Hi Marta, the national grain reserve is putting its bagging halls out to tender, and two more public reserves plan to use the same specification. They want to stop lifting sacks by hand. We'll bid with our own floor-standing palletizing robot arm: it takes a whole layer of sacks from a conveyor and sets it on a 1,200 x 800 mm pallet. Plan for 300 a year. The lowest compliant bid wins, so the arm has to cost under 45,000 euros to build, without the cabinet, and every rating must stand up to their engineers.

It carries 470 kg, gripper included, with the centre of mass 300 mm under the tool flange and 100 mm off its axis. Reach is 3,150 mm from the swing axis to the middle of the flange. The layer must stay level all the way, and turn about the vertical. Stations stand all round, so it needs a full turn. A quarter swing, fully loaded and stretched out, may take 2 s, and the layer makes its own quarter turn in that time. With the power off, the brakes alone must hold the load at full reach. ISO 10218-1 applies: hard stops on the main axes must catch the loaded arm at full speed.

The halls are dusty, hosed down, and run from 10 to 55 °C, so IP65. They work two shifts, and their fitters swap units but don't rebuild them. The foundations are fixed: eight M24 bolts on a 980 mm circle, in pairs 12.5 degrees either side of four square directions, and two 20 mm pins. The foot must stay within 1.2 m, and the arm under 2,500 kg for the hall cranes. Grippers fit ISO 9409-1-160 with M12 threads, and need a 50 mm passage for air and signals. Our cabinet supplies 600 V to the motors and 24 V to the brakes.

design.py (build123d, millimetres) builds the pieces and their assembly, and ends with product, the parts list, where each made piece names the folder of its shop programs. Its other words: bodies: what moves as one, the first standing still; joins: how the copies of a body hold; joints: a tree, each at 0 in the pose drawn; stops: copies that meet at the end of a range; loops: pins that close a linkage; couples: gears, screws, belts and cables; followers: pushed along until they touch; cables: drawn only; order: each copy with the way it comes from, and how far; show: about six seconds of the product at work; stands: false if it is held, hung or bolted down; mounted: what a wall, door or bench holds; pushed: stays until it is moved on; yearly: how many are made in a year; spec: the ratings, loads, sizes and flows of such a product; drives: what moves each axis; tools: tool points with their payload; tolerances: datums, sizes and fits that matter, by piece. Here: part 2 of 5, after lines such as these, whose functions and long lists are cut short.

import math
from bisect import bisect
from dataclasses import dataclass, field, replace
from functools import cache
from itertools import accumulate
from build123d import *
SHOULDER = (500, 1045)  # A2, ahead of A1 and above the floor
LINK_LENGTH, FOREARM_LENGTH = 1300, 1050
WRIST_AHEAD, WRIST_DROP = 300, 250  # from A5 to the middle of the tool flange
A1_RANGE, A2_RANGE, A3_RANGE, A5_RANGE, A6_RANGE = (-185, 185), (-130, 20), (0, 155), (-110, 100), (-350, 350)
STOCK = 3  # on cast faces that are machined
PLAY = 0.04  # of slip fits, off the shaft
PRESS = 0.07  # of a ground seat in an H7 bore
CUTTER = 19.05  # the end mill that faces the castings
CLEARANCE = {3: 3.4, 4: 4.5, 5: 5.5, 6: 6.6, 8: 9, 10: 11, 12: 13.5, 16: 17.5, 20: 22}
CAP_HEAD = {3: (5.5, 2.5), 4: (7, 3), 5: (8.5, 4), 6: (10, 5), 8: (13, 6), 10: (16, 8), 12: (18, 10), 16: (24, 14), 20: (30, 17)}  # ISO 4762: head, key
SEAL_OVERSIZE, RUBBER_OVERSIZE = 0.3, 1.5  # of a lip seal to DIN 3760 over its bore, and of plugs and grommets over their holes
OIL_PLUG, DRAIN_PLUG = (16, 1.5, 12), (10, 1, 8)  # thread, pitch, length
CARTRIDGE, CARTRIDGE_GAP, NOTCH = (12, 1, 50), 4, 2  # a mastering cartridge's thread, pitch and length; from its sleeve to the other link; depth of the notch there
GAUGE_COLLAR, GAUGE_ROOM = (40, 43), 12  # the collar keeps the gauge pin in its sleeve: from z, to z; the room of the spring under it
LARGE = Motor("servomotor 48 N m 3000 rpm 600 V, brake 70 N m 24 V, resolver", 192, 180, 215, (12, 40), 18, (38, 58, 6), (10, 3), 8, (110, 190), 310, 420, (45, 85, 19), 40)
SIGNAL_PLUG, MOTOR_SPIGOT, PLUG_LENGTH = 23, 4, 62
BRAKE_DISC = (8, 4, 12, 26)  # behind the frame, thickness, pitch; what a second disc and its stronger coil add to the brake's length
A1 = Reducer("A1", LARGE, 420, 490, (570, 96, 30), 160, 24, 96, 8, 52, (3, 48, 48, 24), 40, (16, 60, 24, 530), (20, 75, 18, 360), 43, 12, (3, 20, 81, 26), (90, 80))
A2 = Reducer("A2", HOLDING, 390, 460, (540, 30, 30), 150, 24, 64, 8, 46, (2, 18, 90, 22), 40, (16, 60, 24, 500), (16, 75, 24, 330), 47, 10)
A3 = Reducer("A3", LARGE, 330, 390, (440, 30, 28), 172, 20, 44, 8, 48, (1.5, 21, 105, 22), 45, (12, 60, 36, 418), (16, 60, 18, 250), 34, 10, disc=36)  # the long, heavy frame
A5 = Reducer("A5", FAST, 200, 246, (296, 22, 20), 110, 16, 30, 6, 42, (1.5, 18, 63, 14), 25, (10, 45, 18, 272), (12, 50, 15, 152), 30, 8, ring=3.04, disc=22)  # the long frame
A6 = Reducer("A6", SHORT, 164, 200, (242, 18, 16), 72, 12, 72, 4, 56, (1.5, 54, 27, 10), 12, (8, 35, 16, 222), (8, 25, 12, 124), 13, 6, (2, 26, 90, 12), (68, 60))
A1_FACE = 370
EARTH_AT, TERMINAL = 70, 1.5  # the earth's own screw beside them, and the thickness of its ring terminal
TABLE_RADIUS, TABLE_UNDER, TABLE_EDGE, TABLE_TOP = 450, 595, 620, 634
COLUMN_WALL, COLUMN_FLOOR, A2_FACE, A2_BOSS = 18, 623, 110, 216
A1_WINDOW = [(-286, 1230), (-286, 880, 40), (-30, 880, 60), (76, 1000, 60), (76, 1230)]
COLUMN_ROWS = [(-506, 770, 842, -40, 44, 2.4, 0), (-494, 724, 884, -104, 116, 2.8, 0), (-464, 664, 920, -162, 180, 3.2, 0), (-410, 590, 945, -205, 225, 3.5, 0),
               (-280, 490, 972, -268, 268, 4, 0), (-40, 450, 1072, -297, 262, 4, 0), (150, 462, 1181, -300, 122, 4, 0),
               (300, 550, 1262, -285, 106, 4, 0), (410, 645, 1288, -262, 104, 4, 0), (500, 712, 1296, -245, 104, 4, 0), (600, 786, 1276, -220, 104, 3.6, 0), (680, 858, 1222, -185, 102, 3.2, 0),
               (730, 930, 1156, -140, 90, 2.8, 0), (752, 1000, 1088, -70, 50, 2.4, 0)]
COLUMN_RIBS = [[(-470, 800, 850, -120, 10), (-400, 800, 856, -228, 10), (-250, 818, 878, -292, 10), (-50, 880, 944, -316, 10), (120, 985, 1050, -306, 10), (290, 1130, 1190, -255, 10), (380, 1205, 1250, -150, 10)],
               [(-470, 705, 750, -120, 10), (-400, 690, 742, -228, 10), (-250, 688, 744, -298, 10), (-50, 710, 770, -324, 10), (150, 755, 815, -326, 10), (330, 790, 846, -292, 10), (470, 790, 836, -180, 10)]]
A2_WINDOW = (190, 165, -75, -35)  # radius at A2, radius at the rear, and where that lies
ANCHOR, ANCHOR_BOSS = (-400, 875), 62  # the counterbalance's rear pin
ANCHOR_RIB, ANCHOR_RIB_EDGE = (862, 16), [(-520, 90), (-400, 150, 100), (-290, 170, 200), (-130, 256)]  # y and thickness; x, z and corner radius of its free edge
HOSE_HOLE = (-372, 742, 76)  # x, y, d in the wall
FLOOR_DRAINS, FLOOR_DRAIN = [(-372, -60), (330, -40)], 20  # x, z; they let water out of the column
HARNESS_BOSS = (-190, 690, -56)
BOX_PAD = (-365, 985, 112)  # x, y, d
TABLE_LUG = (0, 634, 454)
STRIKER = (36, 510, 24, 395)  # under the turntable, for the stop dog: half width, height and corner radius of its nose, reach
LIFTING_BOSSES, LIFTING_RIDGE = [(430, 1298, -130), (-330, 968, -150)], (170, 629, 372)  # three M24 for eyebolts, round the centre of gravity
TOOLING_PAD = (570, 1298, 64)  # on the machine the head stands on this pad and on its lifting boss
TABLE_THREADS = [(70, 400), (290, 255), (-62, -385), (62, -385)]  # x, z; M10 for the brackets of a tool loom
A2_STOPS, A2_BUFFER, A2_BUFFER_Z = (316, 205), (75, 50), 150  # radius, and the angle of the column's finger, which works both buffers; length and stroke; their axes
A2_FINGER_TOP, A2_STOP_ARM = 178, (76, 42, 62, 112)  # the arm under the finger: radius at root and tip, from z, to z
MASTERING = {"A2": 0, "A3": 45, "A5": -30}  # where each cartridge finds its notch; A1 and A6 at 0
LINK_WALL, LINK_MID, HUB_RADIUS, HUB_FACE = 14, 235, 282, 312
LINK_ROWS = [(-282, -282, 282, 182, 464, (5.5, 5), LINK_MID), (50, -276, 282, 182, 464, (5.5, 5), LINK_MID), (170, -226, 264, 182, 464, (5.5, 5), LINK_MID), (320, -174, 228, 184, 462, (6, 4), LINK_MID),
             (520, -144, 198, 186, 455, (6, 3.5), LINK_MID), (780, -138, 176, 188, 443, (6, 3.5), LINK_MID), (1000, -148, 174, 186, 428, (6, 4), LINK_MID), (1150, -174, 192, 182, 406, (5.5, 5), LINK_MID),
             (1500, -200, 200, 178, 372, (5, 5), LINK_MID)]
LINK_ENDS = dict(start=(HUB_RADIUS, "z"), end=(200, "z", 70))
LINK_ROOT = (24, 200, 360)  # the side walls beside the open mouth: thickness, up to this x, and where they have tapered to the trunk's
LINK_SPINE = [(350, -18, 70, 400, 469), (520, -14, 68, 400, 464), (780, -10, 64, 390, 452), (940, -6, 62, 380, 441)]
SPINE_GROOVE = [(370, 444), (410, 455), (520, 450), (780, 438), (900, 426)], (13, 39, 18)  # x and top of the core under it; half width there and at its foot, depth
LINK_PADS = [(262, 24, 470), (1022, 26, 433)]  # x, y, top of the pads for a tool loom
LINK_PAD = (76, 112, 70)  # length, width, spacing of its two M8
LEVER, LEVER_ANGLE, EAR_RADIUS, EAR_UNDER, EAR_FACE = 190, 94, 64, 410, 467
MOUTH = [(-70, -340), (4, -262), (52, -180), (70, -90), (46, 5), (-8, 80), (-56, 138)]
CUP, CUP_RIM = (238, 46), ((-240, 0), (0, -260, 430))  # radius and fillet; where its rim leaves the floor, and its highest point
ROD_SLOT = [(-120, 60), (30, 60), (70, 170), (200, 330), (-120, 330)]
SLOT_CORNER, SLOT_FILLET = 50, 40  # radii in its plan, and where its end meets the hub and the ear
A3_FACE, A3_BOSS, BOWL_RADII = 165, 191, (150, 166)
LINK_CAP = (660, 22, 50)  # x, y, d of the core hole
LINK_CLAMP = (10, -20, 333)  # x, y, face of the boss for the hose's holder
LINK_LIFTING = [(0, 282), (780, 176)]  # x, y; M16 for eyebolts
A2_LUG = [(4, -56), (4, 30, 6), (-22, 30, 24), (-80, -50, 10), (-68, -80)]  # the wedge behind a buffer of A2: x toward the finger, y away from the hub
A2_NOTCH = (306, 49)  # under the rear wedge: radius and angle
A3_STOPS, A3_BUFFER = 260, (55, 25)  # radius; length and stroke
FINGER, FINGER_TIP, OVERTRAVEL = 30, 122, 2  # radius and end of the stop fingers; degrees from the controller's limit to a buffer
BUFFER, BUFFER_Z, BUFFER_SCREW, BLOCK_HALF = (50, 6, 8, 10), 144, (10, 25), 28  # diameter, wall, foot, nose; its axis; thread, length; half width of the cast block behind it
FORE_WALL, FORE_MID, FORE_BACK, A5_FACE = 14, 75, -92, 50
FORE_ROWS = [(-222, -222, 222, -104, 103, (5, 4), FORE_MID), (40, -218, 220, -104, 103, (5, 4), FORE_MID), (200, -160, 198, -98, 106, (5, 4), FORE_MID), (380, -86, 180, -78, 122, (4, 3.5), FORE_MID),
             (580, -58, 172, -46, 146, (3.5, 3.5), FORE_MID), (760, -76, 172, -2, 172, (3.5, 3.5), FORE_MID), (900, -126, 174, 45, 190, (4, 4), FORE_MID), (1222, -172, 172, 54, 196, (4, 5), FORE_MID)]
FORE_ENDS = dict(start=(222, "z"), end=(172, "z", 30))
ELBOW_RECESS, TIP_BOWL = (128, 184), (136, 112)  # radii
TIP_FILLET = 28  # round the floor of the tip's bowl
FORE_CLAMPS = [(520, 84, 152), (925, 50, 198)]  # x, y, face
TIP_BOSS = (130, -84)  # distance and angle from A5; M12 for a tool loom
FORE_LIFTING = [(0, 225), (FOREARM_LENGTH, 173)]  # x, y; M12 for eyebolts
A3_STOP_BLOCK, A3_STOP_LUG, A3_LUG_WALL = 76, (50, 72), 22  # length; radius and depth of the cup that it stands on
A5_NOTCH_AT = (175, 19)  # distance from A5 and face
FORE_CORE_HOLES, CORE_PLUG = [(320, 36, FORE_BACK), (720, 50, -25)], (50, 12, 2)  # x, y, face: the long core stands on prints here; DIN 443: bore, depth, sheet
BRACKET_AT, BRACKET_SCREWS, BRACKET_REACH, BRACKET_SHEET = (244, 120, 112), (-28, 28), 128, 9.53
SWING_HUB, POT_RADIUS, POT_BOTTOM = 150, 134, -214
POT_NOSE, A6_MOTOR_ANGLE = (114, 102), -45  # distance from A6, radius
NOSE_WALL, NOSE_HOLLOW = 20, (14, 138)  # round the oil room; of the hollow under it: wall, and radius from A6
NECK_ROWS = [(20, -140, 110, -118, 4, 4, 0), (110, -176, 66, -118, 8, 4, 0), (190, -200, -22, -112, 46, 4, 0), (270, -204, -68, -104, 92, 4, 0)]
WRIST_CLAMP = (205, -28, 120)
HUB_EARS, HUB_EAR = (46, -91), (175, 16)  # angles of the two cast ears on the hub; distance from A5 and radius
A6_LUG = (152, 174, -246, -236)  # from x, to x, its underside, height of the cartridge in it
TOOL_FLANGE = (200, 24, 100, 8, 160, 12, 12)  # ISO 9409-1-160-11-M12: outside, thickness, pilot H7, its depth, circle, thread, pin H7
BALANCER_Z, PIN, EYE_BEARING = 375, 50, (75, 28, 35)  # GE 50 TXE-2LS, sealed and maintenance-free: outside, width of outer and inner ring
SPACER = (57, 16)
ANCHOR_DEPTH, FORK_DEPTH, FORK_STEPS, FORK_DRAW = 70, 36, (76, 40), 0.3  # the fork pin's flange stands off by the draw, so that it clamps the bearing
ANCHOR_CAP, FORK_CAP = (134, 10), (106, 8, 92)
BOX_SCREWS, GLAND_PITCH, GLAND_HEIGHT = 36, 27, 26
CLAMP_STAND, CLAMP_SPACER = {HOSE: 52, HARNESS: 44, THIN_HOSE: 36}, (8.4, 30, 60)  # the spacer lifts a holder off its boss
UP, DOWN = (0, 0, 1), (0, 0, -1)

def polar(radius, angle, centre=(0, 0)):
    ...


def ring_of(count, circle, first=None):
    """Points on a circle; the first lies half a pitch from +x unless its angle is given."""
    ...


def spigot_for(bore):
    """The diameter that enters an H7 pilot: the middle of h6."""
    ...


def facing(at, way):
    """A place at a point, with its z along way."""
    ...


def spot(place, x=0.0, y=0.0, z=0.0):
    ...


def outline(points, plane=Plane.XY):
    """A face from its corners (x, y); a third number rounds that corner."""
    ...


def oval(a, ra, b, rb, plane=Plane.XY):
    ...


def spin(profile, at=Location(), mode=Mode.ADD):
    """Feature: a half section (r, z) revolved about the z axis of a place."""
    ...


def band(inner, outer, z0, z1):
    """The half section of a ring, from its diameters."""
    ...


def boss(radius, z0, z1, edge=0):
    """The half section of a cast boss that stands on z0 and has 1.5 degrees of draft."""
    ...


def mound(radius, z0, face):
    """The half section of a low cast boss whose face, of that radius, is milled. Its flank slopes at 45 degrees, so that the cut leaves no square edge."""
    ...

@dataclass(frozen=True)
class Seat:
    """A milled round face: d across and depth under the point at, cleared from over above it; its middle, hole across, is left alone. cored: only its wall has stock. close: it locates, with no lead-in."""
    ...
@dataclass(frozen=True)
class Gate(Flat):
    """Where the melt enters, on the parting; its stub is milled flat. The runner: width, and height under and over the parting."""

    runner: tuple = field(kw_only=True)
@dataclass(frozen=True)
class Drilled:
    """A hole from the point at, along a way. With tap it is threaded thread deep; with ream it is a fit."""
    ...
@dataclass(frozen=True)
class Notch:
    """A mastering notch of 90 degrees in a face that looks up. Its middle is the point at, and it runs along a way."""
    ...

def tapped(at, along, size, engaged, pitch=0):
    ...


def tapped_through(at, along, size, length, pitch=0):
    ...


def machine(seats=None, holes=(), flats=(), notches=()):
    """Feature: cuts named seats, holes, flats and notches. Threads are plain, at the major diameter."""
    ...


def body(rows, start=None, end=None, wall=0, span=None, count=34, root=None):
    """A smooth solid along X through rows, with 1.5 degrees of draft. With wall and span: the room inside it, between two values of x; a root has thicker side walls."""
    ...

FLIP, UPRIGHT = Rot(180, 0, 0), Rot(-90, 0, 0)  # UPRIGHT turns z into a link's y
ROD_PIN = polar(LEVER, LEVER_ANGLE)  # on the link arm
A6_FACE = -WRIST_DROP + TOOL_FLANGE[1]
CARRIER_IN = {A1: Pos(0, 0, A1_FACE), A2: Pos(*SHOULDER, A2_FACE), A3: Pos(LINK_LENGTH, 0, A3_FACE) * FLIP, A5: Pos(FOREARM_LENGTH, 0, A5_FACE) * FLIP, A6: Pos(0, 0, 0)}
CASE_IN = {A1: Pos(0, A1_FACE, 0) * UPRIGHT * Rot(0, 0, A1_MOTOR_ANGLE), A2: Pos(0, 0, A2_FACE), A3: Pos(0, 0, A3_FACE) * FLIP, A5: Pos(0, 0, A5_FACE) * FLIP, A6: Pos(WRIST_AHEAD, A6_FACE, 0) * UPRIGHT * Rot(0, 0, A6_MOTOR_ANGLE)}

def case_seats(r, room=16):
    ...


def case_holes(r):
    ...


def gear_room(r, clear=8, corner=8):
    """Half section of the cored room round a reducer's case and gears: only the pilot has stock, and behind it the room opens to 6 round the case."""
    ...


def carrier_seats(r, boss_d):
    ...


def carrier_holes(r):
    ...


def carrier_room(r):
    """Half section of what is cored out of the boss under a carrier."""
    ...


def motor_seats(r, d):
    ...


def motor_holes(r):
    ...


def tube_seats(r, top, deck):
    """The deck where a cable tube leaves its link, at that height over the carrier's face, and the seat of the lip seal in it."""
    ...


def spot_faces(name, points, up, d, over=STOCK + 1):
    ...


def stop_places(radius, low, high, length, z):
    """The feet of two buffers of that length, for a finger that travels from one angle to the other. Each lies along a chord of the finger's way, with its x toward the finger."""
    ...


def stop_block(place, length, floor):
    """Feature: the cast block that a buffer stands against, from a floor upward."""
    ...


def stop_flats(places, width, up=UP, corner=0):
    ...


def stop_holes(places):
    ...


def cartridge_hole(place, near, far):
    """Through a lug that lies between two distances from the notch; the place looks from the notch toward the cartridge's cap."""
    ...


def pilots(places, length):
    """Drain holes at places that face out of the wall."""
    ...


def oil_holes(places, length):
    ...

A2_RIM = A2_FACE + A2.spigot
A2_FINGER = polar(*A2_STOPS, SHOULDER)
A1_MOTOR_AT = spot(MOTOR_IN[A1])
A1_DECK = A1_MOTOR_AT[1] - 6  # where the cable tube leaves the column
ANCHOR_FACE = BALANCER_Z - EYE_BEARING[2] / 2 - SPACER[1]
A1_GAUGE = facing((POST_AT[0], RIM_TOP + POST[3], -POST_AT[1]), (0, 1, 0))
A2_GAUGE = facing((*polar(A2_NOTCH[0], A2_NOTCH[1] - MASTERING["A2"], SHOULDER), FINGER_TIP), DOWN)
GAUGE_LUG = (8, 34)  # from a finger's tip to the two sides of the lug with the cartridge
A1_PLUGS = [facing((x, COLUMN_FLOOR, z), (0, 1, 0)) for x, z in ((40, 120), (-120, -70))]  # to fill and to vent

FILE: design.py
def a2_stop_arm(mode=Mode.ADD):
    """Feature: the arm that ties the stop's finger to the wall under the A2 reducer."""
    root, tip, z0, z1 = A2_STOP_ARM
    extrude(oval([(a + b) / 2 for a, b in zip(SHOULDER, A2_FINGER)], root, A2_FINGER, tip, Plane.XY.offset(z0 - 1)), z1 - z0 + 1, UP, taper=2, mode=mode)


@cache
def column_skin():
    under = A1_FACE + A1.seat - STOCK
    with BuildPart() as skin:
        add(body(COLUMN_ROWS))
        for rows in COLUMN_RIBS:
            add(body([(*row, 3, 0) for row in rows], count=14))
        split(bisect_by=Plane.ZX.offset(TABLE_UNDER + 12), keep=Keep.TOP)
        spin([(0, under), (A1.flange[0] / 2 - 2, under), (A1.flange[0] / 2 - 2, TABLE_UNDER, 8), (TABLE_RADIUS, TABLE_UNDER, 4), (TABLE_RADIUS, TABLE_EDGE, 8), (100, TABLE_TOP), (0, TABLE_TOP)], UPRIGHT)
        spin([(0, 0), (A2_BOSS + 12, 0), (A2_BOSS + 10, A2_FACE - 14, 8), (A2_BOSS, A2_RIM + STOCK), (0, A2_RIM + STOCK)], Pos(*SHOULDER))
        spin([(0, 0), (ANCHOR_BOSS + 16, 0), (ANCHOR_BOSS + 8, 240, 200), (ANCHOR_BOSS - 8, ANCHOR_FACE + STOCK), (0, ANCHOR_FACE + STOCK)], Pos(*ANCHOR))
        spin(boss(BOX_PAD[2] / 2, 900, BOX_PAD[1] + STOCK), Pos(BOX_PAD[0], 0, 0) * UPRIGHT)
        spin(boss(16, 200, TABLE_LUG[2] + STOCK), Pos(*TABLE_LUG[:2]))
        a2_stop_arm()
        foot = A2_STOP_ARM[3] - 6
        spin([(0, foot), (FINGER + 9, foot), (FINGER + 0.6, FINGER_TIP - 4, 10), (FINGER - 0.6, A2_FINGER_TOP, 4), (0, A2_FINGER_TOP)], Pos(*A2_FINGER))
        root = polar(A2_BOSS - 16, A2_NOTCH[1] - MASTERING["A2"], SHOULDER)
        extrude(oval(root, 34, spot(A2_GAUGE)[:2], 16, Plane.XY.offset(FINGER_TIP - GAUGE_LUG[1])), GAUGE_LUG[1] - GAUGE_LUG[0], UP, taper=2)
        for x, y, z in LIFTING_BOSSES:
            spin(boss(24, y - 50, y + STOCK), Pos(x, 0, z) * UPRIGHT)
        x, y, z = TOOLING_PAD
        spin(boss(17, y - 50, y + STOCK), Pos(x, 0, z) * UPRIGHT)
        x, y, z = LIFTING_RIDGE
        ridge = [(x - 38, TABLE_EDGE - 10), (x + 38, TABLE_EDGE - 10), (x + 26, y + STOCK, 6), (x - 26, y + STOCK, 6)]
        extrude(outline(ridge, Plane.XY.offset(z + 24)), z - 76, DOWN, taper=-1.5)
        half, y, corner, reach = STRIKER
        striker = [(-half - 12, TABLE_UNDER + 6), (-half, TABLE_UNDER - 18, 20), (-half, y, corner), (half, y, corner), (half, TABLE_UNDER - 18, 20), (half + 12, TABLE_UNDER + 6)]
        extrude(outline(striker, Plane.XY.offset(-reach)), reach - A1.pilot / 2, UP)
    return skin.part


@cache
def column_openings():
    """Over the A1 motor, and round the A2 motor."""
    with BuildPart() as openings:
        extrude(outline(A1_WINDOW, Plane.XY.offset(-96)), 386, UP)
        fillet(openings.edges().group_by(Axis.Z)[0].filter_by(lambda e: e.center().Y < A1_WINDOW[0][1] - 1), 30)
        front, rear, dx, dy = A2_WINDOW
        extrude(oval(SHOULDER, front, (SHOULDER[0] + dx, SHOULDER[1] + dy), rear, Plane.XY.offset(-40)), 310, DOWN)
    return openings.part


def anchor_rib():
    """Inside the tail: it leads the counterbalance's pull from the anchor's boss past the corner of the A1 window"""
    (y, thick), (rear, low), (front, _) = ANCHOR_RIB, ANCHOR_RIB_EDGE[0], ANCHOR_RIB_EDGE[-1]
    with BuildPart() as rib:
        with BuildSketch(Plane.XY.offset(low)), Locations((rear, y)):
            Rectangle(front - rear, thick, align=(Align.MIN, Align.CENTER))
        extrude(amount=ANCHOR_FACE - low, taper=-1)
        extrude(outline([*ANCHOR_RIB_EDGE, (front, ANCHOR_FACE), (rear, ANCHOR_FACE)], Plane.XZ.offset(-y)), thick, both=True, mode=Mode.INTERSECT)
    return rib.part


@cache
def column_room():
    x, top, z = A1_MOTOR_AT
    with BuildPart() as room:
        add(body(COLUMN_ROWS, wall=COLUMN_WALL, span=(-492, 724)))
        split(bisect_by=Plane.ZX.offset(COLUMN_FLOOR), keep=Keep.TOP)
        add(column_openings())
        # What stands inside the shell: the wall under the A2 reducer, the seats of the A1 motor and the cable tube, the stop's arm, and the bosses of the eyebolts and the harness
        spin(boss(A2_BOSS + 6, 200, A2_FACE - A2.wall - STOCK, 10), Pos(*SHOULDER), Mode.SUBTRACT)
        for centre, radius in (((x, 0, z), 122), ((0, 0, 0), 70)):
            spin(band(0, 2 * radius, TABLE_UNDER, top + STOCK), Pos(centre) * UPRIGHT, Mode.SUBTRACT)
        a2_stop_arm(Mode.SUBTRACT)
        for x, y, z in LIFTING_BOSSES:
            spin(boss(24, y, y - 42), Pos(x, 0, z) * UPRIGHT, Mode.SUBTRACT)
        spin(boss(18, TABLE_UNDER, HARNESS_BOSS[1] + STOCK), Pos(HARNESS_BOSS[0], 0, HARNESS_BOSS[2]) * UPRIGHT, Mode.SUBTRACT)
        spin(boss(BOX_PAD[2] / 2 - 18, 900, BOX_PAD[1] - 22, 8), Pos(BOX_PAD[0], 0, 0) * UPRIGHT)
        spin(boss(ANCHOR_BOSS - 14, 60, ANCHOR_FACE - ANCHOR_DEPTH - 46, 10), Pos(*ANCHOR))
        add(anchor_rib(), mode=Mode.SUBTRACT)
        spin(boss(PIN / 2 - STOCK - 2, ANCHOR_FACE + 10, ANCHOR_FACE - ANCHOR_DEPTH + 1, 3), Pos(*ANCHOR))
        spin(gear_room(A1), CASE_IN[A1])
        spin(band(0, A1.tube[0] + 6, A1.gears_end, A1.motor_at + 20), CASE_IN[A1])
        spin(band(0, LARGE.pilot - 2 * STOCK, A1.gears_end, A1.motor_at + 20), CASE_IN[A1] * Pos(A1.offset, 0))
        spin(carrier_room(A2), CARRIER_IN[A2])
        spin([(0, -60), (A2_WINDOW[0] - 4, -60), (A2_WINDOW[0] - 4, A2_FACE - A2.wall - STOCK - 1), (0, A2_FACE - A2.wall - STOCK - 1)], Pos(*SHOULDER))
        spin(band(0, LARGE.pilot - 2 * STOCK, -A2.wall - 20, 0), CARRIER_IN[A2])
        spin(band(0, HOSE_HOLE[2], 100, 290), Pos(*HOSE_HOLE[:2]))
    return room.part


COLUMN_GATE = Gate((A1.case_screws[3] / 2 - 2, A1_FACE + A1.seat - STOCK, 0), (0, -1, 0), 0, 0, runner=(36, 20, 20))  # on the A1 case's face
COLUMN_SEATS = {**case_seats(A1), **motor_seats(A1, 248), **tube_seats(A1, A1_DECK - A1_FACE, 112), **carrier_seats(A2, 2 * A2_BOSS + 10), **motor_seats(A2, 262),
                "box pad": Seat((BOX_PAD[0], BOX_PAD[1], 0), (0, 1, 0), BOX_PAD[2] + 6), "anchor face": Seat((*ANCHOR, ANCHOR_FACE), UP, 2 * ANCHOR_BOSS),
                "anchor bore": Seat((*ANCHOR, ANCHOR_FACE), UP, PIN, ANCHOR_DEPTH + 2, 0, lead_in=True, bored=True, cored=True), "clamp lug": Seat(TABLE_LUG, UP, 40),
                **spot_faces("lifting boss", LIFTING_BOSSES, (0, 1, 0), 54), "lifting ridge": Seat(LIFTING_RIDGE, (0, 1, 0), 54, over=STOCK + 3), "harness boss": Seat(HARNESS_BOSS, (0, 1, 0), 42),
                "tooling pad": Seat(TOOLING_PAD, (0, 1, 0), 40)}
COLUMN_TOOLING = pilots(A1_PLUGS, 36) + pilots([facing((x, TABLE_UNDER, z), (0, -1, 0)) for x, z in TABLE_THREADS], 32)
COLUMN_HOLES = [*case_holes(A1), *motor_holes(A1), *carrier_holes(A2), *motor_holes(A2), *oil_holes(A1_PLUGS, 31),
                *(tapped_through(at, (0, -1, 0), 24, 42) for at in LIFTING_BOSSES), tapped_through(LIFTING_RIDGE, (0, -1, 0), 24, LIFTING_RIDGE[1] - TABLE_UNDER),
                *(tapped_through((x, TABLE_UNDER, z), (0, 1, 0), 10, 30) for x, z in TABLE_THREADS), *(Drilled((x, TABLE_UNDER, z), (0, 1, 0), FLOOR_DRAIN, 36) for x, z in FLOOR_DRAINS),
                tapped((*ANCHOR, ANCHOR_FACE - ANCHOR_DEPTH - 2), DOWN, 16, 30), tapped(TABLE_LUG, DOWN, 8, 16), tapped(HARNESS_BOSS, (0, -1, 0), 8, 16),
                *(tapped((BOX_PAD[0], BOX_PAD[1], z), (0, -1, 0), 6, 12) for z in (-BOX_SCREWS, BOX_SCREWS)),
                cartridge_hole(A1_GAUGE, TABLE_UNDER - spot(A1_GAUGE)[1], TABLE_EDGE + 2 - spot(A1_GAUGE)[1]), cartridge_hole(A2_GAUGE, *GAUGE_LUG)]


@cache
def make_rotating_column():
    with BuildPart() as column:
        add(column_skin())
        add(column_room(), mode=Mode.SUBTRACT)
        machine(COLUMN_SEATS, COLUMN_HOLES)
    return column.part


# ================================================================ link arm
A2_SEAT = A2_FACE + A2.seat
A2_STOP_PLACES = stop_places(A2_STOPS[0], A2_STOPS[1] + A2_RANGE[0], A2_STOPS[1] + A2_RANGE[1], A2_BUFFER[0], A2_BUFFER_Z)
A2_STOP_FLATS, A2_LUGS = stop_flats(A2_STOP_PLACES, 80, DOWN, CUTTER / 2), [spot(p, -34, -14 * outward)[:2] for p, outward in zip(A2_STOP_PLACES, (-1, 1))]
A3_FINGER = (LINK_LENGTH - A3_STOPS, 0)
FORK_BOSS = BALANCER_Z - EYE_BEARING[2] / 2 - SPACER[1]
BOWL_FLOOR = A3_FACE + A3.wall + STOCK
CAP_FACE = 180
A2_PLUGS = [facing((x, y, HUB_FACE), UP) for x, y in ((-170, -40), (-60, -165))]
A3_PLUGS = [facing((LINK_LENGTH + x, 0, BOWL_FLOOR), UP) for x in (-50, 50)]
LINK_EYES = [facing((x, y, LINK_MID), (0, 1, 0)) for x, y in LINK_LIFTING]


@cache
def link_skin():
    with BuildPart() as skin:
        add(body(LINK_ROWS, **LINK_ENDS, count=40))
        add(body([(*row, 3, row[3] + 20) for row in LINK_SPINE], (40, "dome"), (40, "dome"), count=20))
        for x, y, top in LINK_PADS:
            with BuildSketch(Plane.XY.offset(top - 20)) as pad, Locations((x, y)):
                RectangleRounded(LINK_PAD[0] + 6, LINK_PAD[1] + 6, 12)
            extrude(pad.sketch, 20, taper=8)
        spin(boss(FORK_CAP[0] / 2 + 1, EAR_UNDER + 4, EAR_FACE + STOCK), Pos(*ROD_PIN))
        # The wedges behind the buffers of A2 stand clear of the reducer's flange
        for place, outward in zip(A2_STOP_PLACES, (-1, 1)):
            plan = [(x, outward * y, *corner) for x, y, *corner in A2_LUG]
            extrude(place * outline(plan, Plane.XY.offset(LINK_MID - A2_BUFFER_Z)), LINK_MID - FINGER_TIP + STOCK, DOWN, taper=1.1)
        spin(boss(A2.flange[0] / 2 + 8, FINGER_TIP - 10, A2_SEAT - STOCK), mode=Mode.SUBTRACT)
        spin(boss(A2.flange[0] / 2 + 2, LINK_MID - 6, A2_SEAT - STOCK))
        spin(boss(A3_BOSS, LINK_MID - 6, A3_FACE - A3.spigot - STOCK), Pos(LINK_LENGTH, 0))
        spin(boss(LINK_CAP[2] / 2 + 12, 215, CAP_FACE - STOCK), Pos(*LINK_CAP[:2]))
        spin([(0, FINGER_TIP - STOCK), (FINGER - 0.7, FINGER_TIP - STOCK, 2), (FINGER + 1, 168, 20), (FINGER + 16, 195), (0, 195)], Pos(*A3_FINGER))
    return skin.part


def cup_rim():
    (radius, corner), (low, high) = CUP, CUP_RIM
    up = (Vector(high) - Vector(*low, HUB_FACE)).cross(Vector(0.8, 0.6, 0)).normalized()
    with BuildPart() as rim:
        spin([(radius - 2 * corner, HUB_FACE - 4), (330, HUB_FACE - 4), (330, 520), (radius + 8, 520), (radius, HUB_FACE - 1, corner), (radius - 2 * corner, HUB_FACE - 1)])
        split(bisect_by=Plane(high, z_dir=up), keep=Keep.BOTTOM)
    return rim.part


def rod_slot():
    """Under the ear of the fork, for the counterbalance's rod."""
    with BuildPart() as slot:
        extrude(outline([(*p, SLOT_CORNER) for p in ROD_SLOT], Plane.XY.offset(HUB_FACE)), EAR_UNDER - HUB_FACE, UP)
        fillet(slot.edges().filter_by(Plane.XY), SLOT_FILLET)
    return slot.part


@cache
def link_mouth():
    """What is open over the shoulder hub: it leaves the hood, the cup's rim and the ear of the fork."""
    pin = ROD_PIN
    with BuildPart() as mouth:
        with BuildSketch(Plane.XY.offset(HUB_FACE)):
            with BuildLine():
                edge = Spline(*MOUTH[:-1], polar(EAR_RADIUS, 220, pin), tangents=((0.7, 0.7), polar(1, 130)))
                ear = ThreePointArc(edge @ 1, polar(EAR_RADIUS, 160, pin), polar(EAR_RADIUS, 98, pin))
                Polyline(ear @ 1, (230, 290), (230, 340), (-340, 340), (-340, MOUTH[0][1]), MOUTH[0])
            make_face()
        extrude(amount=200)
        add(rod_slot())
        add(cup_rim(), mode=Mode.SUBTRACT)
    return mouth.part


@cache
def link_room():
    with BuildPart() as room:
        add(body(LINK_ROWS, **LINK_ENDS, wall=LINK_WALL, span=(-90, 1240), count=40, root=LINK_ROOT))
        stations, (crown, foot, depth) = SPINE_GROOVE
        y = sum(LINK_SPINE[0][1:3]) / 2
        loft([outline([(y - foot, z - depth), (y + foot, z - depth), (y + crown, z), (y - crown, z)], Plane.YZ.offset(x)) for x, z in stations], ruled=True)
        with BuildSketch(Plane.XY.offset(HUB_FACE)) as hub:  # it fills the shell where the core beside it would end in a feather edge
            Circle(HUB_RADIUS - 20)
            add(outline([(-100, -300), (190, -300), (60, 300), (-100, 300)]))
        extrude(hub.sketch, HUB_FACE - 150, DOWN, mode=Mode.SUBTRACT)
        spin(boss(A3_BOSS - 6, 150, BOWL_FLOOR), Pos(LINK_LENGTH, 0), Mode.SUBTRACT)
        extrude(oval(ROD_PIN, 120, (170, 190), 90, Plane.XY.offset(EAR_UNDER)), 80, UP, mode=Mode.SUBTRACT)
        add(link_mouth())
        spin([(0, BOWL_FLOOR), (BOWL_RADII[0], BOWL_FLOOR, 12), (BOWL_RADII[1], 430), (0, 430)], Pos(LINK_LENGTH, 0))
        spin(band(0, FORK_STEPS[0] - 2 * STOCK, EAR_UNDER - 10, EAR_FACE + 10), Pos(*ROD_PIN))
        spin(gear_room(A2), CASE_IN[A2])
        spin(carrier_room(A3), CARRIER_IN[A3])
        spin(band(0, LINK_CAP[2] - 2 * STOCK, 160, 230), Pos(*LINK_CAP[:2]))
        # What stands inside: the bosses of the fork pin and of the hose's holder, and what backs the A3 finger and an eyebolt's thread
        spin([(0, HUB_FACE - 10), (56, HUB_FACE - 10), (27, FORK_BOSS + STOCK), (0, FORK_BOSS + STOCK)], Pos(*ROD_PIN), Mode.SUBTRACT)
        spin(boss(20, HUB_FACE - 4, LINK_CLAMP[2] + STOCK), Pos(*LINK_CLAMP[:2]), Mode.SUBTRACT)
        spin(boss(FINGER + 24, 180, 216, 8), Pos(*A3_FINGER), Mode.SUBTRACT)
        spin(boss(20, 0, -28, 4), LINK_EYES[1], Mode.SUBTRACT)
    return room.part

LINK_GATE = Gate((2 - HUB_RADIUS, 0, LINK_MID), (-1, 0, 0), 76, 12, runner=(64, 9, 9))
LINK_SEATS = {**case_seats(A2, 8), **carrier_seats(A3, 2 * A3_BOSS + 8), "ear face": Seat((*ROD_PIN, EAR_FACE), UP, FORK_CAP[0] + 10),
              "ear bore": Seat((*ROD_PIN, EAR_FACE), UP, FORK_STEPS[0], EAR_FACE - EAR_UNDER + 2, 0, FORK_STEPS[0] - 20, True, True), "fork boss": Seat((*ROD_PIN, FORK_BOSS), UP, SPACER[0] + 3),
              "fork bore": Seat((*ROD_PIN, FORK_BOSS), UP, FORK_STEPS[1], FORK_DEPTH, 0, lead_in=True, bored=True), "cap face": Seat((*LINK_CAP[:2], CAP_FACE), DOWN, LINK_CAP[2] + 30, hole=30),
              "cap bore": Seat((*LINK_CAP[:2], CAP_FACE), DOWN, LINK_CAP[2], 14, 0, lead_in=True, cored=True),
              **spot_faces("wedge", [(x, y, FINGER_TIP) for x, y in A2_LUGS], DOWN, 144), "finger": Seat((*A3_FINGER, FINGER_TIP), DOWN, 2 * FINGER + 6), "clamp boss": Seat(LINK_CLAMP, UP, 46)}
LINK_NOTCHES = [Notch((*at, FINGER_TIP), DOWN, (*polar(1, angle), 0), length) for at, angle, length in ((polar(*A2_NOTCH), A2_NOTCH[1], 90), (A3_FINGER, 0, 2 * FINGER + 6))]
LINK_TOOLING = pilots(A2_PLUGS + A3_PLUGS, 40)
LINK_HOLES = [*case_holes(A2), *carrier_holes(A3), *oil_holes(A2_PLUGS, 20), *oil_holes(A3_PLUGS, 32), *stop_holes(A2_STOP_PLACES),
              *(tapped((ROD_PIN[0] + x, ROD_PIN[1] + y, EAR_FACE), DOWN, 6, 12) for x, y in ring_of(4, FORK_CAP[2])),
              *(tapped((x, y + side * LINK_PAD[2] / 2, top), DOWN, 8, 9) for x, y, top in LINK_PADS for side in (-1, 1)),
              tapped(LINK_CLAMP, DOWN, 8, 14), tapped(spot(LINK_EYES[0]), (0, -1, 0), 16, 27), tapped_through(spot(LINK_EYES[1]), (0, -1, 0), 16, 28)]


@cache
def make_link_arm():
    with BuildPart() as arm:
        add(link_skin())
        add(link_room(), mode=Mode.SUBTRACT)
        machine(LINK_SEATS, LINK_HOLES, [LINK_GATE, *A2_STOP_FLATS], LINK_NOTCHES)
    return arm.part


# ================================================================ forearm
A3_SEAT = A3_FACE - A3.seat
A3_MOTOR_SEAT = A3_FACE - A3.motor_at
ELBOW_FLOOR = A3_FACE - A3.gears_end - 8 - FORE_WALL
TIP_FLOOR = A5_FACE + A5.wall + STOCK
A3_STOP_PLACES = stop_places(A3_STOPS, 180 + A3_RANGE[0], 180 + A3_RANGE[1], A3_BUFFER[0], BUFFER_Z)
A3_STOP_FLATS, A3_BLOCKS = stop_flats(A3_STOP_PLACES, 2 * BLOCK_HALF + 4), [spot(p, -A3_STOP_BLOCK / 2 + 2)[:2] for p in A3_STOP_PLACES]
A3_GAUGE = facing((*polar(A3_STOPS, 180 + MASTERING["A3"]), FINGER_TIP), DOWN)
TIP_BOSS_AT = (*polar(*TIP_BOSS, (FOREARM_LENGTH, 0)), FORE_CLAMPS[1][2])
A5_NOTCH = Notch((FOREARM_LENGTH - A5_NOTCH_AT[0], 0, A5_NOTCH_AT[1]), DOWN, (1, 0, 0), 34)
FORE_EYES = [facing((x, y, FORE_MID), (0, 1, 0)) for x, y in FORE_LIFTING]
A5_PLUGS = [facing((FOREARM_LENGTH, y, TIP_FLOOR), UP) for y in (-24, 24)]
ELBOW_PLUGS = [facing((*polar(156, a), ELBOW_FLOOR), DOWN) for a in (100, 260)]


def forearm_lug(at, radius, depth):
    """It stands out from the ring round the A3 reducer, with draft to both sides of the parting."""
    top, plan = A3_SEAT + STOCK - 0.5, oval((0.7 * at[0], 0.7 * at[1]), radius + 16, at, radius, Plane.XY.offset(FORE_MID))
    with BuildPart() as lug:
        extrude(plan, top - FORE_MID, UP, taper=2)
        extrude(plan, FORE_MID - top + depth, DOWN, taper=3)
    return lug.part


def lug_hollow(at):
    """It makes a cup of the lug under a stop's block."""
    radius = A3_STOP_LUG[0] - A3_LUG_WALL - 2
    with BuildPart() as hollow:
        extrude(oval((0.95 * at[0], 0.95 * at[1]), radius + 2, at, radius, Plane.XY.offset(FORE_MID - 1)), A3_STOP_LUG[1] - 26, DOWN, taper=-3)
        fillet(hollow.edges().group_by(Axis.Z)[-1], 8)
    return hollow.part


@cache
def forearm_skin():
    with BuildPart() as skin:
        add(body(FORE_ROWS, **FORE_ENDS, count=36))
        split(bisect_by=Plane.XY.offset(FORE_BACK), keep=Keep.TOP)
        spin([(0, 20), (A3.flange[0] / 2 - 8, 20), (A3.flange[0] / 2 + 5, FORE_MID), (A3.flange[0] / 2 + 3, A3_SEAT + STOCK, 7), (0, A3_SEAT + STOCK)])
        spin(boss(A5.carrier / 2 + 22, FORE_MID, A5_FACE - A5.spigot - STOCK), Pos(FOREARM_LENGTH, 0))
        spin(boss(ELBOW_RECESS[0] + 8, FORE_BACK + 4, A3_MOTOR_SEAT - STOCK - 2))
        add(forearm_lug(A3_BLOCKS[0], *A3_STOP_LUG))
        add(lug_hollow(A3_BLOCKS[0]), mode=Mode.SUBTRACT)
        add(forearm_lug(A3_BLOCKS[1], *A3_STOP_LUG))
        add(forearm_lug(spot(A3_GAUGE)[:2], 16, A3_SEAT + STOCK - FORE_MID + 2.5))
        for place in A3_STOP_PLACES:
            stop_block(place, A3_STOP_BLOCK, A3_SEAT - 4)
        for x, y, face in FORE_CORE_HOLES:
            spin(boss(CORE_PLUG[0] / 2 + 11, face + 30, face - STOCK, 8), Pos(x, y))
        for x, y, face in FORE_CLAMPS:
            spin(boss(18, face - 40, face + STOCK), Pos(x, y))
        x, y, face = BRACKET_AT
        extrude(oval((x, y + BRACKET_SCREWS[0]), 20, (x, y + BRACKET_SCREWS[1]), 20, Plane.XY.offset(FORE_MID)), face + STOCK - FORE_MID, UP, taper=2)
        spin(boss(15, 120, TIP_BOSS_AT[2] + STOCK, 7), Pos(*TIP_BOSS_AT[:2]))
        spin(boss(14, 50, A5_NOTCH.at[2] - STOCK), Pos(*A5_NOTCH.at[:2]))
    return skin.part


@cache
def forearm_room():
    with BuildPart() as room:
        add(body(FORE_ROWS, **FORE_ENDS, wall=FORE_WALL, span=(60, 1010), count=36))
        split(bisect_by=Plane.XY.offset(FORE_BACK + FORE_WALL - 2), keep=Keep.TOP)
        spin(boss(A3.flange[0] / 2 - 2, 130, ELBOW_FLOOR), mode=Mode.SUBTRACT)
        spin(boss(ELBOW_RECESS[1] + FORE_WALL, 0, -130), mode=Mode.SUBTRACT)
        spin(boss(A5.carrier / 2 + 18, 20, TIP_FLOOR), Pos(FOREARM_LENGTH, 0), Mode.SUBTRACT)
        add(forearm_lug(A3_BLOCKS[1], *A3_STOP_LUG), mode=Mode.SUBTRACT)
        add(lug_hollow(A3_BLOCKS[1]))
        spin([(ELBOW_RECESS[0] + 2, ELBOW_FLOOR, 8), (ELBOW_RECESS[1] - 2, ELBOW_FLOOR, 8), (ELBOW_RECESS[1], A3_MOTOR_SEAT - 30), (0, A3_MOTOR_SEAT - 30), (0, A3_MOTOR_SEAT - STOCK), (ELBOW_RECESS[0], A3_MOTOR_SEAT - STOCK, 7)])
        spin([(0, TIP_FLOOR), (TIP_BOWL[0], TIP_FLOOR, TIP_FILLET), (TIP_BOWL[0] - 4, 128, 40), (TIP_BOWL[1] - 2, 156, 20), (TIP_BOWL[1], 220), (0, 220)], Pos(FOREARM_LENGTH, 0))
        spin(gear_room(A3, corner=20), CASE_IN[A3])
        pilot, neck = LARGE.pilot / 2 - STOCK, ELBOW_RECESS[0] - FORE_WALL - 2
        spin([(0, A3.gears_end), (neck, A3.gears_end), (neck, A3.motor_at - 50, 8), (pilot, A3.motor_at - 34), (pilot, A3.motor_at + 20), (0, A3.motor_at + 20)], CASE_IN[A3])
        for x, y, face in FORE_CORE_HOLES:
            spin(band(0, CORE_PLUG[0] - 2 * STOCK, face - 10, face + 60), Pos(x, y))
        spin(carrier_room(A5), CARRIER_IN[A5])
    return room.part


FORE_GATE = Gate((0, -A3.flange[0] / 2 - 2, FORE_MID), (0, -1, 0), 84, 16, runner=(50, 3, 15))
FORE_SEATS = {**case_seats(A3), **motor_seats(A3, 2 * ELBOW_RECESS[0] + 6), **carrier_seats(A5, A5.carrier + 50),
              **{f"core hole's face {k}": Seat(at, DOWN, CORE_PLUG[0] + 26, hole=30) for k, at in enumerate(FORE_CORE_HOLES, 1)},
              **{f"core hole's bore {k}": Seat(at, DOWN, *CORE_PLUG[:2], 0, lead_in=True, bored=True, cored=True) for k, at in enumerate(FORE_CORE_HOLES, 1)},
              "tip boss": Seat(TIP_BOSS_AT, UP, 34), "A5 notch's pad": Seat(A5_NOTCH.at, DOWN, 34), **spot_faces("clamp boss", FORE_CLAMPS, UP, 42), "bracket pad": Seat(BRACKET_AT, UP, 104)}
FORE_TOOLING = pilots(A5_PLUGS + ELBOW_PLUGS, 36)
FORE_HOLES = [*case_holes(A3), *motor_holes(A3), *carrier_holes(A5), *oil_holes(A5_PLUGS, 28), *oil_holes(ELBOW_PLUGS, FORE_WALL),
              *stop_holes(A3_STOP_PLACES), cartridge_hole(A3_GAUGE, FINGER_TIP - A3_SEAT - STOCK, FINGER_TIP - FORE_MID + 3), tapped(TIP_BOSS_AT, DOWN, 12, 14),
              *(tapped(spot(eye), (0, -1, 0), 12, 20) for eye in FORE_EYES),
              *(tapped(at, DOWN, 8, 16) for at in FORE_CLAMPS), *(tapped((BRACKET_AT[0], BRACKET_AT[1] + dy, BRACKET_AT[2]), DOWN, 8, 14) for dy in BRACKET_SCREWS)]


@cache
def make_forearm():
    with BuildPart() as arm:
        add(forearm_skin())
        add(forearm_room(), mode=Mode.SUBTRACT)
        machine(FORE_SEATS, FORE_HOLES, [FORE_GATE, *A3_STOP_FLATS], [A5_NOTCH])
    return arm.part


# ================================================================ swing frame
A5_SEAT, A5_MOTOR_SEAT = A5_FACE - A5.seat, A5_FACE - A5.motor_at
POT_TOP = A6_FACE + A6.motor_at
POT_CAST_TOP, A6_DECK = POT_TOP - 2, POT_TOP - 5
POT_FLOOR = A6_FACE + A6.seat + 32  # of the oil room; the holes of the case screws end under it
A5_GAUGE = facing((*polar(A5_NOTCH_AT[0], 180 + MASTERING["A5"]), A5_NOTCH_AT[1]), DOWN)
A6_GAUGE = facing((WRIST_AHEAD - TOOL_FLANGE[0] / 2, A6_LUG[3], 0), (-1, 0, 0))
A6_PLUGS = [facing((WRIST_AHEAD + x, POT_CAST_TOP, -68), (0, 1, 0)) for x in (-20, 30)]  # to fill and to vent
HUB_PLUGS = [facing((0, y, -104), DOWN) for y in (-106, 106)]
NOSE_AT = polar(POT_NOSE[0], -A6_MOTOR_ANGLE, (WRIST_AHEAD, 0))  # x, z


def pot_plan(y, radius, nose_radius):
    return oval((WRIST_AHEAD, 0), radius, NOSE_AT, nose_radius, Plane.XZ.offset(-y))


@cache
def swing_skin():
    with BuildPart() as skin:
        extrude(pot_plan(POT_BOTTOM, POT_RADIUS, POT_NOSE[1]), POT_CAST_TOP - POT_BOTTOM, (0, 1, 0))
        fillet(skin.edges().group_by(Axis.Y)[-1] + skin.edges().group_by(Axis.Y)[0], 4)
        spin(mound(POT_NOSE[1] - 8, POT_CAST_TOP - 1, POT_TOP), Pos(NOSE_AT[0], 0, NOSE_AT[1]) * UPRIGHT)
        spin([(0, A5_SEAT + STOCK), (SWING_HUB + 1, A5_SEAT + STOCK, 6), (SWING_HUB + 2, 0), (SWING_HUB, -40, 30), (SWING_HUB - 8, -100, 26), (88, -106, 8), (86, A5_MOTOR_SEAT - STOCK, 7), (0, A5_MOTOR_SEAT - STOCK)])
        add(body(NECK_ROWS, count=10))
        x, y, face = WRIST_CLAMP
        extrude(oval((x, y), 18, (x + 34, y - 46), 17), face + STOCK, UP, taper=1.5)
        for (x, y), tip in ((spot(A5_GAUGE)[:2], 15), *((polar(HUB_EAR[0], a), HUB_EAR[1]) for a in HUB_EARS)):
            lug = oval((0.75 * x, 0.75 * y), 26, (x, y), tip)
            extrude(lug, A5_NOTCH_AT[1] - GAUGE_LUG[0], UP, taper=2)
            extrude(lug, GAUGE_LUG[1] - A5_NOTCH_AT[1], DOWN, taper=2)
        x0, x1, under, _ = A6_LUG
        extrude(outline([(x0, under, 3), (x1, under, 3), (x1, POT_BOTTOM + 50), (x0, POT_BOTTOM + 50)]), 14, both=True, taper=2)
    return skin.part


@cache
def swing_room():
    with BuildPart() as room:
        add(body(NECK_ROWS, wall=FORE_WALL + 4, span=(60, 260), count=16))
        spin(boss(SWING_HUB - 3, 60, -130), mode=Mode.SUBTRACT)
        with Locations((200, POT_CAST_TOP - 26, 0)):
            Box(200, 200, 400, align=(Align.MIN, Align.MIN, Align.CENTER), mode=Mode.SUBTRACT)
        split(bisect_by=Plane.ZX.offset(POT_FLOOR), keep=Keep.TOP)
        extrude(pot_plan(POT_FLOOR, A6.pilot / 2 + 2, POT_NOSE[1] - NOSE_WALL), POT_CAST_TOP - 30 - POT_FLOOR, (0, 1, 0))
        wall, inner = NOSE_HOLLOW
        with BuildSketch(Plane.XZ.offset(wall - POT_FLOOR)) as hollow:
            with Locations(NOSE_AT):
                Circle(POT_NOSE[1] - wall)
            with Locations((WRIST_AHEAD, 0)):
                Circle(inner, mode=Mode.SUBTRACT)
            fillet(hollow.vertices(), 10)
        extrude(hollow.sketch, POT_FLOOR - wall - POT_BOTTOM + 2, (0, -1, 0))
        spin(gear_room(A5), CASE_IN[A5])
        spin(band(0, A5.flange[0] + 22, -20, A5.seat - STOCK + 0.5), CASE_IN[A5])
        spin(band(0, A5.motor.pilot - 2 * STOCK, A5.gears_end, A5.motor_at + 20), CASE_IN[A5])
        end = A6.motor_at - 31
        spin(gear_room(A6, end - A6.gears_end, 10), CASE_IN[A6])
        spin(band(0, A6.flange[0] + 6, -10, A6.seat - STOCK), CASE_IN[A6])
        spin(band(0, A6.tube[0] + 6, end - 10, A6.motor_at + 20), CASE_IN[A6])
        spin([(0, A6.wheel_at - 8), (A6.motor.pilot / 2 - STOCK, A6.wheel_at - 8, 8), (A6.motor.pilot / 2 - STOCK, A6.motor_at + 20), (0, A6.motor_at + 20)], CASE_IN[A6] * Pos(A6.offset, 0))
    return room.part


SWING_GATE = Gate((-SWING_HUB - 0.5, 0, 0), (-1, 0, 0), 48, 40, runner=(36, 10, 6))
SWING_SEATS = {**case_seats(A5), **motor_seats(A5, 184), **case_seats(A6, 5), **tube_seats(A6, A6_DECK - A6_FACE, 90), **motor_seats(A6, 2 * POT_NOSE[1]),
               "clamp boss": Seat(WRIST_CLAMP, UP, 44)}
SWING_TOOLING = pilots(HUB_PLUGS, 30)
SWING_HOLES = [*case_holes(A5), *motor_holes(A5), *case_holes(A6), *motor_holes(A6), *oil_holes(A6_PLUGS, 30), *oil_holes(HUB_PLUGS, 26), tapped(WRIST_CLAMP, DOWN, 8, 16),
               cartridge_hole(A5_GAUGE, *GAUGE_LUG), cartridge_hole(A6_GAUGE, spot(A6_GAUGE)[0] - A6_LUG[1], spot(A6_GAUGE)[0] - A6_LUG[0])]


@cache
def make_swing_frame():
    with BuildPart() as frame:
        add(swing_skin())
        add(swing_room(), mode=Mode.SUBTRACT)
        machine(SWING_SEATS, SWING_HOLES, [SWING_GATE])
    return frame.part


# ================================================================ standard parts
@cache
def make_cap_screw(size, length):
    """ISO 4762, class 12.9; set by torque, with thread locker."""
    head, key = CAP_HEAD[size]
    with BuildPart() as screw:
        spin([(0, -length), (size / 2 - 0.5, -length), (size / 2, 0.5 - length), (size / 2, 0), (head / 2, 0), (head / 2, 0.9 * size), (head / 2 - 0.09 * size, size), (0, size)])
        extrude(outline(ring_of(6, key / math.cos(math.pi / 6)), Plane.XY.offset(size)), 0.55 * size, DOWN, mode=Mode.SUBTRACT)
    return screw.part


@cache
def make_button_screw(length):
    """ISO 7380 M6."""
    with BuildPart() as screw:
        spin([(0, -length), (2.5, -length), (3, 0.5 - length), (3, 0), (5.25, 0), (5.25, 0.5), (4.4, 2.2, 3), (2.5, 3.3), (0, 3.3)])
        extrude(outline(ring_of(6, 4.6), Plane.XY.offset(3.3)), 2, DOWN, mode=Mode.SUBTRACT)
    return screw.part


@cache
def make_ring_terminal():
    """DIN 46234, for M8; its barrel points to -y. The paint under it is scraped off as it is fitted."""
    with BuildPart() as terminal:
        extrude(oval((0, 0), 8, (0, -14), 4), TERMINAL, UP)
        Hole(4.2)
        spin(band(5, 8, 11, 24), facing((0, 0, 4.5), (0, -1, 0)))
    return terminal.part


@cache
def make_dowel(d, length=0):
    """At the middle of its m6 band; 2.5 diameters long unless a length is given."""
    end, r, length = d / 10, d / 2 + (0.008 if d > 18 else 0.005), length or 2.5 * d
    with BuildPart() as dowel:
        spin([(0, 0), (r - end, 0), (r, end), (r, length - end), (r - end, length), (0, length)])
    return dowel.part


@cache
def make_ring(inner, outer, width):
    with BuildPart() as ring:
        spin(band(inner, outer, 0, width))
    return ring.part


@cache
def make_o_ring(bore, cord):
    with BuildPart() as ring:
        Torus((bore + cord) / 2, cord / 2)
    return ring.part


@cache
def make_lip_seal(shaft, outer, width):
    """DIN 3760 A: its lip is drawn free, half a wall into the shaft."""
    r, big, wall = shaft / 2, outer / 2, (outer - shaft) / 8
    with BuildPart() as seal:
        spin([(r + wall, 0), (big, 0), (big, width), (big - wall, width), (big - wall, wall), (r + 1.8 * wall, wall), (r + 1.4 * wall, 0.8 * width), (r - wall / 2, 0.8 * width), (r - wall / 2, 0.6 * width)])
    return seal.part


@cache
def make_inner_ring(bore, outer, width):
    """Of a ball bearing, with its row of balls."""
    mid, ball = (bore + outer) / 4, min(0.15 * (outer - bore), 0.36 * width)
    with BuildPart() as ring:
        spin(band(bore, 2 * mid - 1.2 * ball, 0, width))
        with Locations((0, 0, width / 2)):
            Torus(mid, ball)
    return ring.part


@cache
def make_outer_ring(bore, outer, width):
    mid, ball = (bore + outer) / 4, min(0.15 * (outer - bore), 0.36 * width)
    with BuildPart() as ring:
        spin(band(2 * mid + 1.2 * ball, outer, 0, width))
        with Locations((0, 0, width / 2)):
            Torus(mid, ball + 0.05, mode=Mode.SUBTRACT)
    return ring.part


@cache
def make_oil_plug(plug=OIL_PLUG):
    """DIN 906, flush. It seals in its taper thread, which is drawn parallel"""
    size, _, length = plug
    with BuildPart() as part:
        spin(band(0, size, -length, 0))
        extrude(outline(ring_of(6, size / 2 / math.cos(math.pi / 6))), length / 2, DOWN, mode=Mode.SUBTRACT)
    return part.part


@cache
def make_cartridge():
    """The sleeve of a mastering cartridge, with its cap. The notch's face is z = 0; it is set to its gap with thread locker."""
    size, _, length = CARTRIDGE
    end = CARTRIDGE_GAP + length
    with BuildPart() as cartridge:
        spin([(2, CARTRIDGE_GAP), (size / 2 - 0.5, CARTRIDGE_GAP), (size / 2, CARTRIDGE_GAP + 0.5), (size / 2, end), (8, end), (8, end + 12, 2), (0, end + 12), (0, end), (2, end),
              (2, GAUGE_COLLAR[1]), (3.6, GAUGE_COLLAR[1]), (3.6, GAUGE_COLLAR[0] - GAUGE_ROOM), (2, GAUGE_COLLAR[0] - GAUGE_ROOM)])
    return cartridge.part


@cache
def make_gauge_pin():
    """The cartridge's sprung pin, drawn back. With the cap off, the mastering gauge pushes it 4 out, to the bottom of the notch"""
    r = 2 - PLAY / 2
    with BuildPart() as pin:
        spin([(0, CARTRIDGE_GAP - r), (r, CARTRIDGE_GAP), (r, GAUGE_COLLAR[0]), (3.5, GAUGE_COLLAR[0]), (3.5, GAUGE_COLLAR[1]), (r, GAUGE_COLLAR[1]), (r, CARTRIDGE_GAP + CARTRIDGE[2]), (0, CARTRIDGE_GAP + CARTRIDGE[2])])
    return pin.part


@cache
def make_gauge_spring():
    with BuildPart() as spring:
        spin(band(4.6, 7, GAUGE_COLLAR[0] - GAUGE_ROOM, GAUGE_COLLAR[0]))
    return spring.part


@cache
def make_hose_clamp(hose):
    """A conduit holder; its one M8 screw is reached through the top."""
    stand, outer = CLAMP_STAND[hose], hose / 2 + 8
    with BuildPart() as clamp:
        with BuildSketch(Plane.YZ):
            with Locations((0, stand)):
                Circle(outer)
            add(outline([(-16, 0), (16, 0), (0.7 * outer, stand), (-0.7 * outer, stand)]))
            with Locations((0, stand)):
                Circle(hose / 2 + 0.5, mode=Mode.SUBTRACT)
        extrude(amount=0.2 * hose + 9, both=True)
        spin([(0, 0), (4.5, 0), (4.5, 9), (7.5, 9), (7.5, stand + outer), (0, stand + outer)], mode=Mode.SUBTRACT)
    return clamp.part


@cache
def make_core_cap():
    """A rubber plug."""
    r = (LINK_CAP[2] + RUBBER_OVERSIZE) / 2
    with BuildPart() as cap:
        spin([(r - 4, -12), (r - 1.5, -12), (r, -9), (r, 0), (r + 3, 0), (r + 3, 2.5, 1), (0, 2.5), (0, 0), (r - 4, 0)])
    return cap.part


@cache
def make_core_plug():
    """A steel cup to DIN 443, driven in flush with sealant and painted over; its rim is z = 0."""
    (bore, depth, sheet), r = CORE_PLUG, (CORE_PLUG[0] + PRESS) / 2
    with BuildPart() as plug:
        spin([(0, -depth), (r, -depth, 2 * sheet), (r, 0), (r - sheet, 0), (r - sheet, sheet - depth, sheet), (0, sheet - depth)])
    return plug.part


@cache
def make_grommet(hole, line, length):
    """A slit rubber bush that grips its line; its beads lie outside the wall."""
    r, bead = (hole + RUBBER_OVERSIZE) / 2, 3
    with BuildPart() as grommet:
        spin([(line / 2, -bead), (r, -bead), (r + 1.5, 0), (r, 0), (r, length), (r + 1.5, length), (r, length + bead), (line / 2, length + bead)])
    return grommet.part


@cache
def make_gland():
    """Cable gland M16 x 1.5."""
    with BuildPart() as gland:
        spin([(4.5, -8), (8, -8), (8, 0), (7.6, 0), (7.6, 5.5), (10.6, 5.5), (10.6, 19), (7.6, 25), (4.5, 25)])
        extrude(outline(ring_of(6, 21.9, 0)), 3.5, UP)
        spin(band(0, 9, -9, 26), mode=Mode.SUBTRACT)
    return gland.part


# ================================================================ servomotors
def motor_levels(m):
    """Where the front bearing, the stack, the rear bearing, the brake and the resolver begin, each at its lower face."""
    width, stack = m.bearing[2], m.rotor[1]
    front, rear = -8 - width, -m.frame + 4
    return front, (front + rear + width - stack) / 2, rear, -m.frame - round(0.4 * (m.length - m.frame)) - BRAKE_DISC[3] * (m.brake_discs - 1), -m.length + 10


def brake_discs(m, hub, rim, gap=0.0):
    """The half section of the brake's discs between two radii, from the frame backward; with a gap, that of their rooms."""
    first, thick, pitch, _ = BRAKE_DISC
    return [p for z in (-m.frame - first - pitch * k for k in range(m.brake_discs)) for p in ((hub, z + gap), (rim, z + gap), (rim, z - thick - gap), (hub, z - thick - gap))]


def motor_sockets(m):
    """Power and resolver: thread, and the place of each mouth. They point along the motor, toward its flange."""
    z = -m.frame - 0.25 * (m.length - m.frame)
    return [(d, Pos(m.square / 2 + d / 2 + 7, side * 0.2 * m.square, z)) for d, side in ((m.power_plug, -1), (SIGNAL_PLUG, 1))]


@cache
def make_motor_frame(m):
    front, _, rear, _, _ = motor_levels(m)
    bore, outer, width = m.bearing
    inside, corner = m.square / 2 - 0.08 * m.square, m.circle / 2 - CAP_HEAD[m.screw[0]][0] / 2 - 4
    with BuildPart() as frame:
        with BuildSketch():
            RectangleRounded(m.square, m.square, 0.12 * m.square)
            with Locations(*ring_of(4, m.circle)):
                Circle(CLEARANCE[m.screw[0]] / 2, mode=Mode.SUBTRACT)
        extrude(amount=-m.flange)
        with BuildSketch(Plane.XY.offset(-m.flange)):
            Rectangle(m.square, m.square)
            Rectangle(2 * corner + 6, 2 * corner + 6, rotation=45, mode=Mode.INTERSECT)
        extrude(amount=m.flange - m.frame)
        spin([(0, 0), (spigot_for(m.pilot) / 2, 0), (spigot_for(m.pilot) / 2, MOTOR_SPIGOT - 0.6), (m.pilot / 2 - 0.6, MOTOR_SPIGOT), (0, MOTOR_SPIGOT)])
        spin([(0, MOTOR_SPIGOT), (bore / 2 + 8, MOTOR_SPIGOT), (bore / 2 + 8, -4), (outer / 2 - 4, -4), (outer / 2 - 4, front + width), (outer / 2, front + width), (outer / 2, front), (min(inside, corner - 3), front),
              (min(inside, corner - 3), rear + width), (outer / 2, rear + width), (outer / 2, rear), (outer / 2 - 4, rear), (outer / 2 - 4, -m.frame), (0, -m.frame)], mode=Mode.SUBTRACT)
    return frame.part


def stator_d(m):
    return 2 * min(m.square / 2 - 0.08 * m.square, m.circle / 2 - CAP_HEAD[m.screw[0]][0] / 2 - 7)


@cache
def make_motor_cap(m):
    radius = stator_d(m) / 2 + 5
    with BuildPart() as cap:
        spin([(radius - 5, -m.frame), (radius, -m.frame), (radius, -m.length, 0.12 * m.square), (0, -m.length), (0, 4 - m.length), (20, 4 - m.length), (20, 10 - m.length), (30, 10 - m.length), (30, 4 - m.length),
              (radius - 5, 4 - m.length, 0.12 * m.square - 4)])
        for d, place in motor_sockets(m):
            x, y, z = spot(place)
            spin([(0, 14), (d / 2, 14), (d / 2, 0), (d / 2 + 3, 0), (d / 2 + 3, -d - 10, 6), (0, -d - 10)], place)
            root = math.sqrt((radius - 4) ** 2 - (abs(y) - d / 2) ** 2)
            spin(band(0, d, 0, x - root), facing((root, y, z - d / 2 - 5), (1, 0, 0)))
    return cap.part


@cache
def make_stator(m):
    """The stack, and the winding heads at both ends."""
    (d, stack), z, outer = m.rotor, motor_levels(m)[1], stator_d(m) / 2
    head, r = 0.09 * m.square, d / 2 + 1
    with BuildPart() as stator:
        spin([(r, z), (r + 3, z), (r + 3, z - head, 4), (outer - 7, z - head, 4), (outer - 7, z), (outer, z), (outer, z + stack), (outer - 7, z + stack), (outer - 7, z + stack + head, 4), (r + 3, z + stack + head, 4),
              (r + 3, z + stack), (r, z + stack)])
    return stator.part


@cache
def make_rotor(m):
    """Shaft, magnet stack, brake discs and resolver rotor, with the key to DIN 6885 and the tapped end."""
    front, z, rear, brake, resolver = motor_levels(m)
    (shaft, end, shoulder), (d, stack), (bore, _, width) = m.shaft, m.rotor, m.bearing
    s, j, discs = (shaft - PLAY / 2) / 2, bore / 2, brake_discs(m, bore / 2, 0.28 * m.square)[:-1]
    with BuildPart() as rotor:
        spin([(0, end - 2.5 * m.end_screw - 2), (m.end_screw / 2, end - 2.5 * m.end_screw - 2), (m.end_screw / 2, end), (s - 1, end), (s, end - 1), (s, shoulder), (j, shoulder), (j, front), (j + 4, front), (j + 4, z + stack),
              (d / 2, z + stack), (d / 2, z), (j + 4, z), (j + 4, rear + width), (j, rear + width), *discs, (10, discs[-1][1]), (10, resolver + 18),
              (17, resolver + 18), (17, resolver + 2), (0, resolver + 2)])
        with Locations((s, 0, (shoulder + end) / 2)):
            Box(2 * m.key[1], m.key[0] - PLAY / 2, end - shoulder - 10)
    return rotor.part


@cache
def make_brake(m):
    """Spring-applied; drawn lifted."""
    z, top, outer, hub = motor_levels(m)[3], -m.frame, 0.35 * m.square, m.bearing[0] / 2 + 3
    rooms = brake_discs(m, hub, 0.28 * m.square + 2, 0.3)[:-1]
    with BuildPart() as brake:
        spin([(13, z), (outer, z), (outer, top), (hub, top), *rooms, (13, rooms[-1][1])])
    return brake.part


@cache
def make_resolver():
    """Size 21."""
    with BuildPart() as resolver:
        spin([(21, 0), (26, 0), (26, 20), (21, 20), (21, 18), (17.4, 18), (17.4, 2), (21, 2)])
    return resolver.part


@cache
def make_round_plug(d):
    """A keyed plug with its coupling nut; it is screwed onto a socket that stands on z = 0."""
    with BuildPart() as plug:
        spin([(d / 2, 0), (d / 2 + 3, 0, 1), (d / 2 + 3, 22, 1), (d / 2, 22), (d / 2, PLUG_LENGTH - 16), (d / 2 + 1, PLUG_LENGTH - 16), (d / 2 + 1, PLUG_LENGTH - 6), (0.35 * d, PLUG_LENGTH), (0, PLUG_LENGTH), (0, 14), (d / 2, 14)])
    return plug.part


# ================================================================ cycloidal reducers
def reducer_levels(r):
    """Where the seal, the first main bearing, the discs and the second main bearing begin; a bearing's width and a disc's."""
    seal, disc = r.spigot + 2, r.disc or round(0.16 * r.length)
    first = seal + r.race / 2 + round(r.race / 3)
    width = (r.length - 4 - first - 2 * disc - 3) / 2
    return seal, first, first + width + 1, r.length - 4 - width, width, disc


def pin_radius(r):
    return round(2.3 * r.throw, 1)
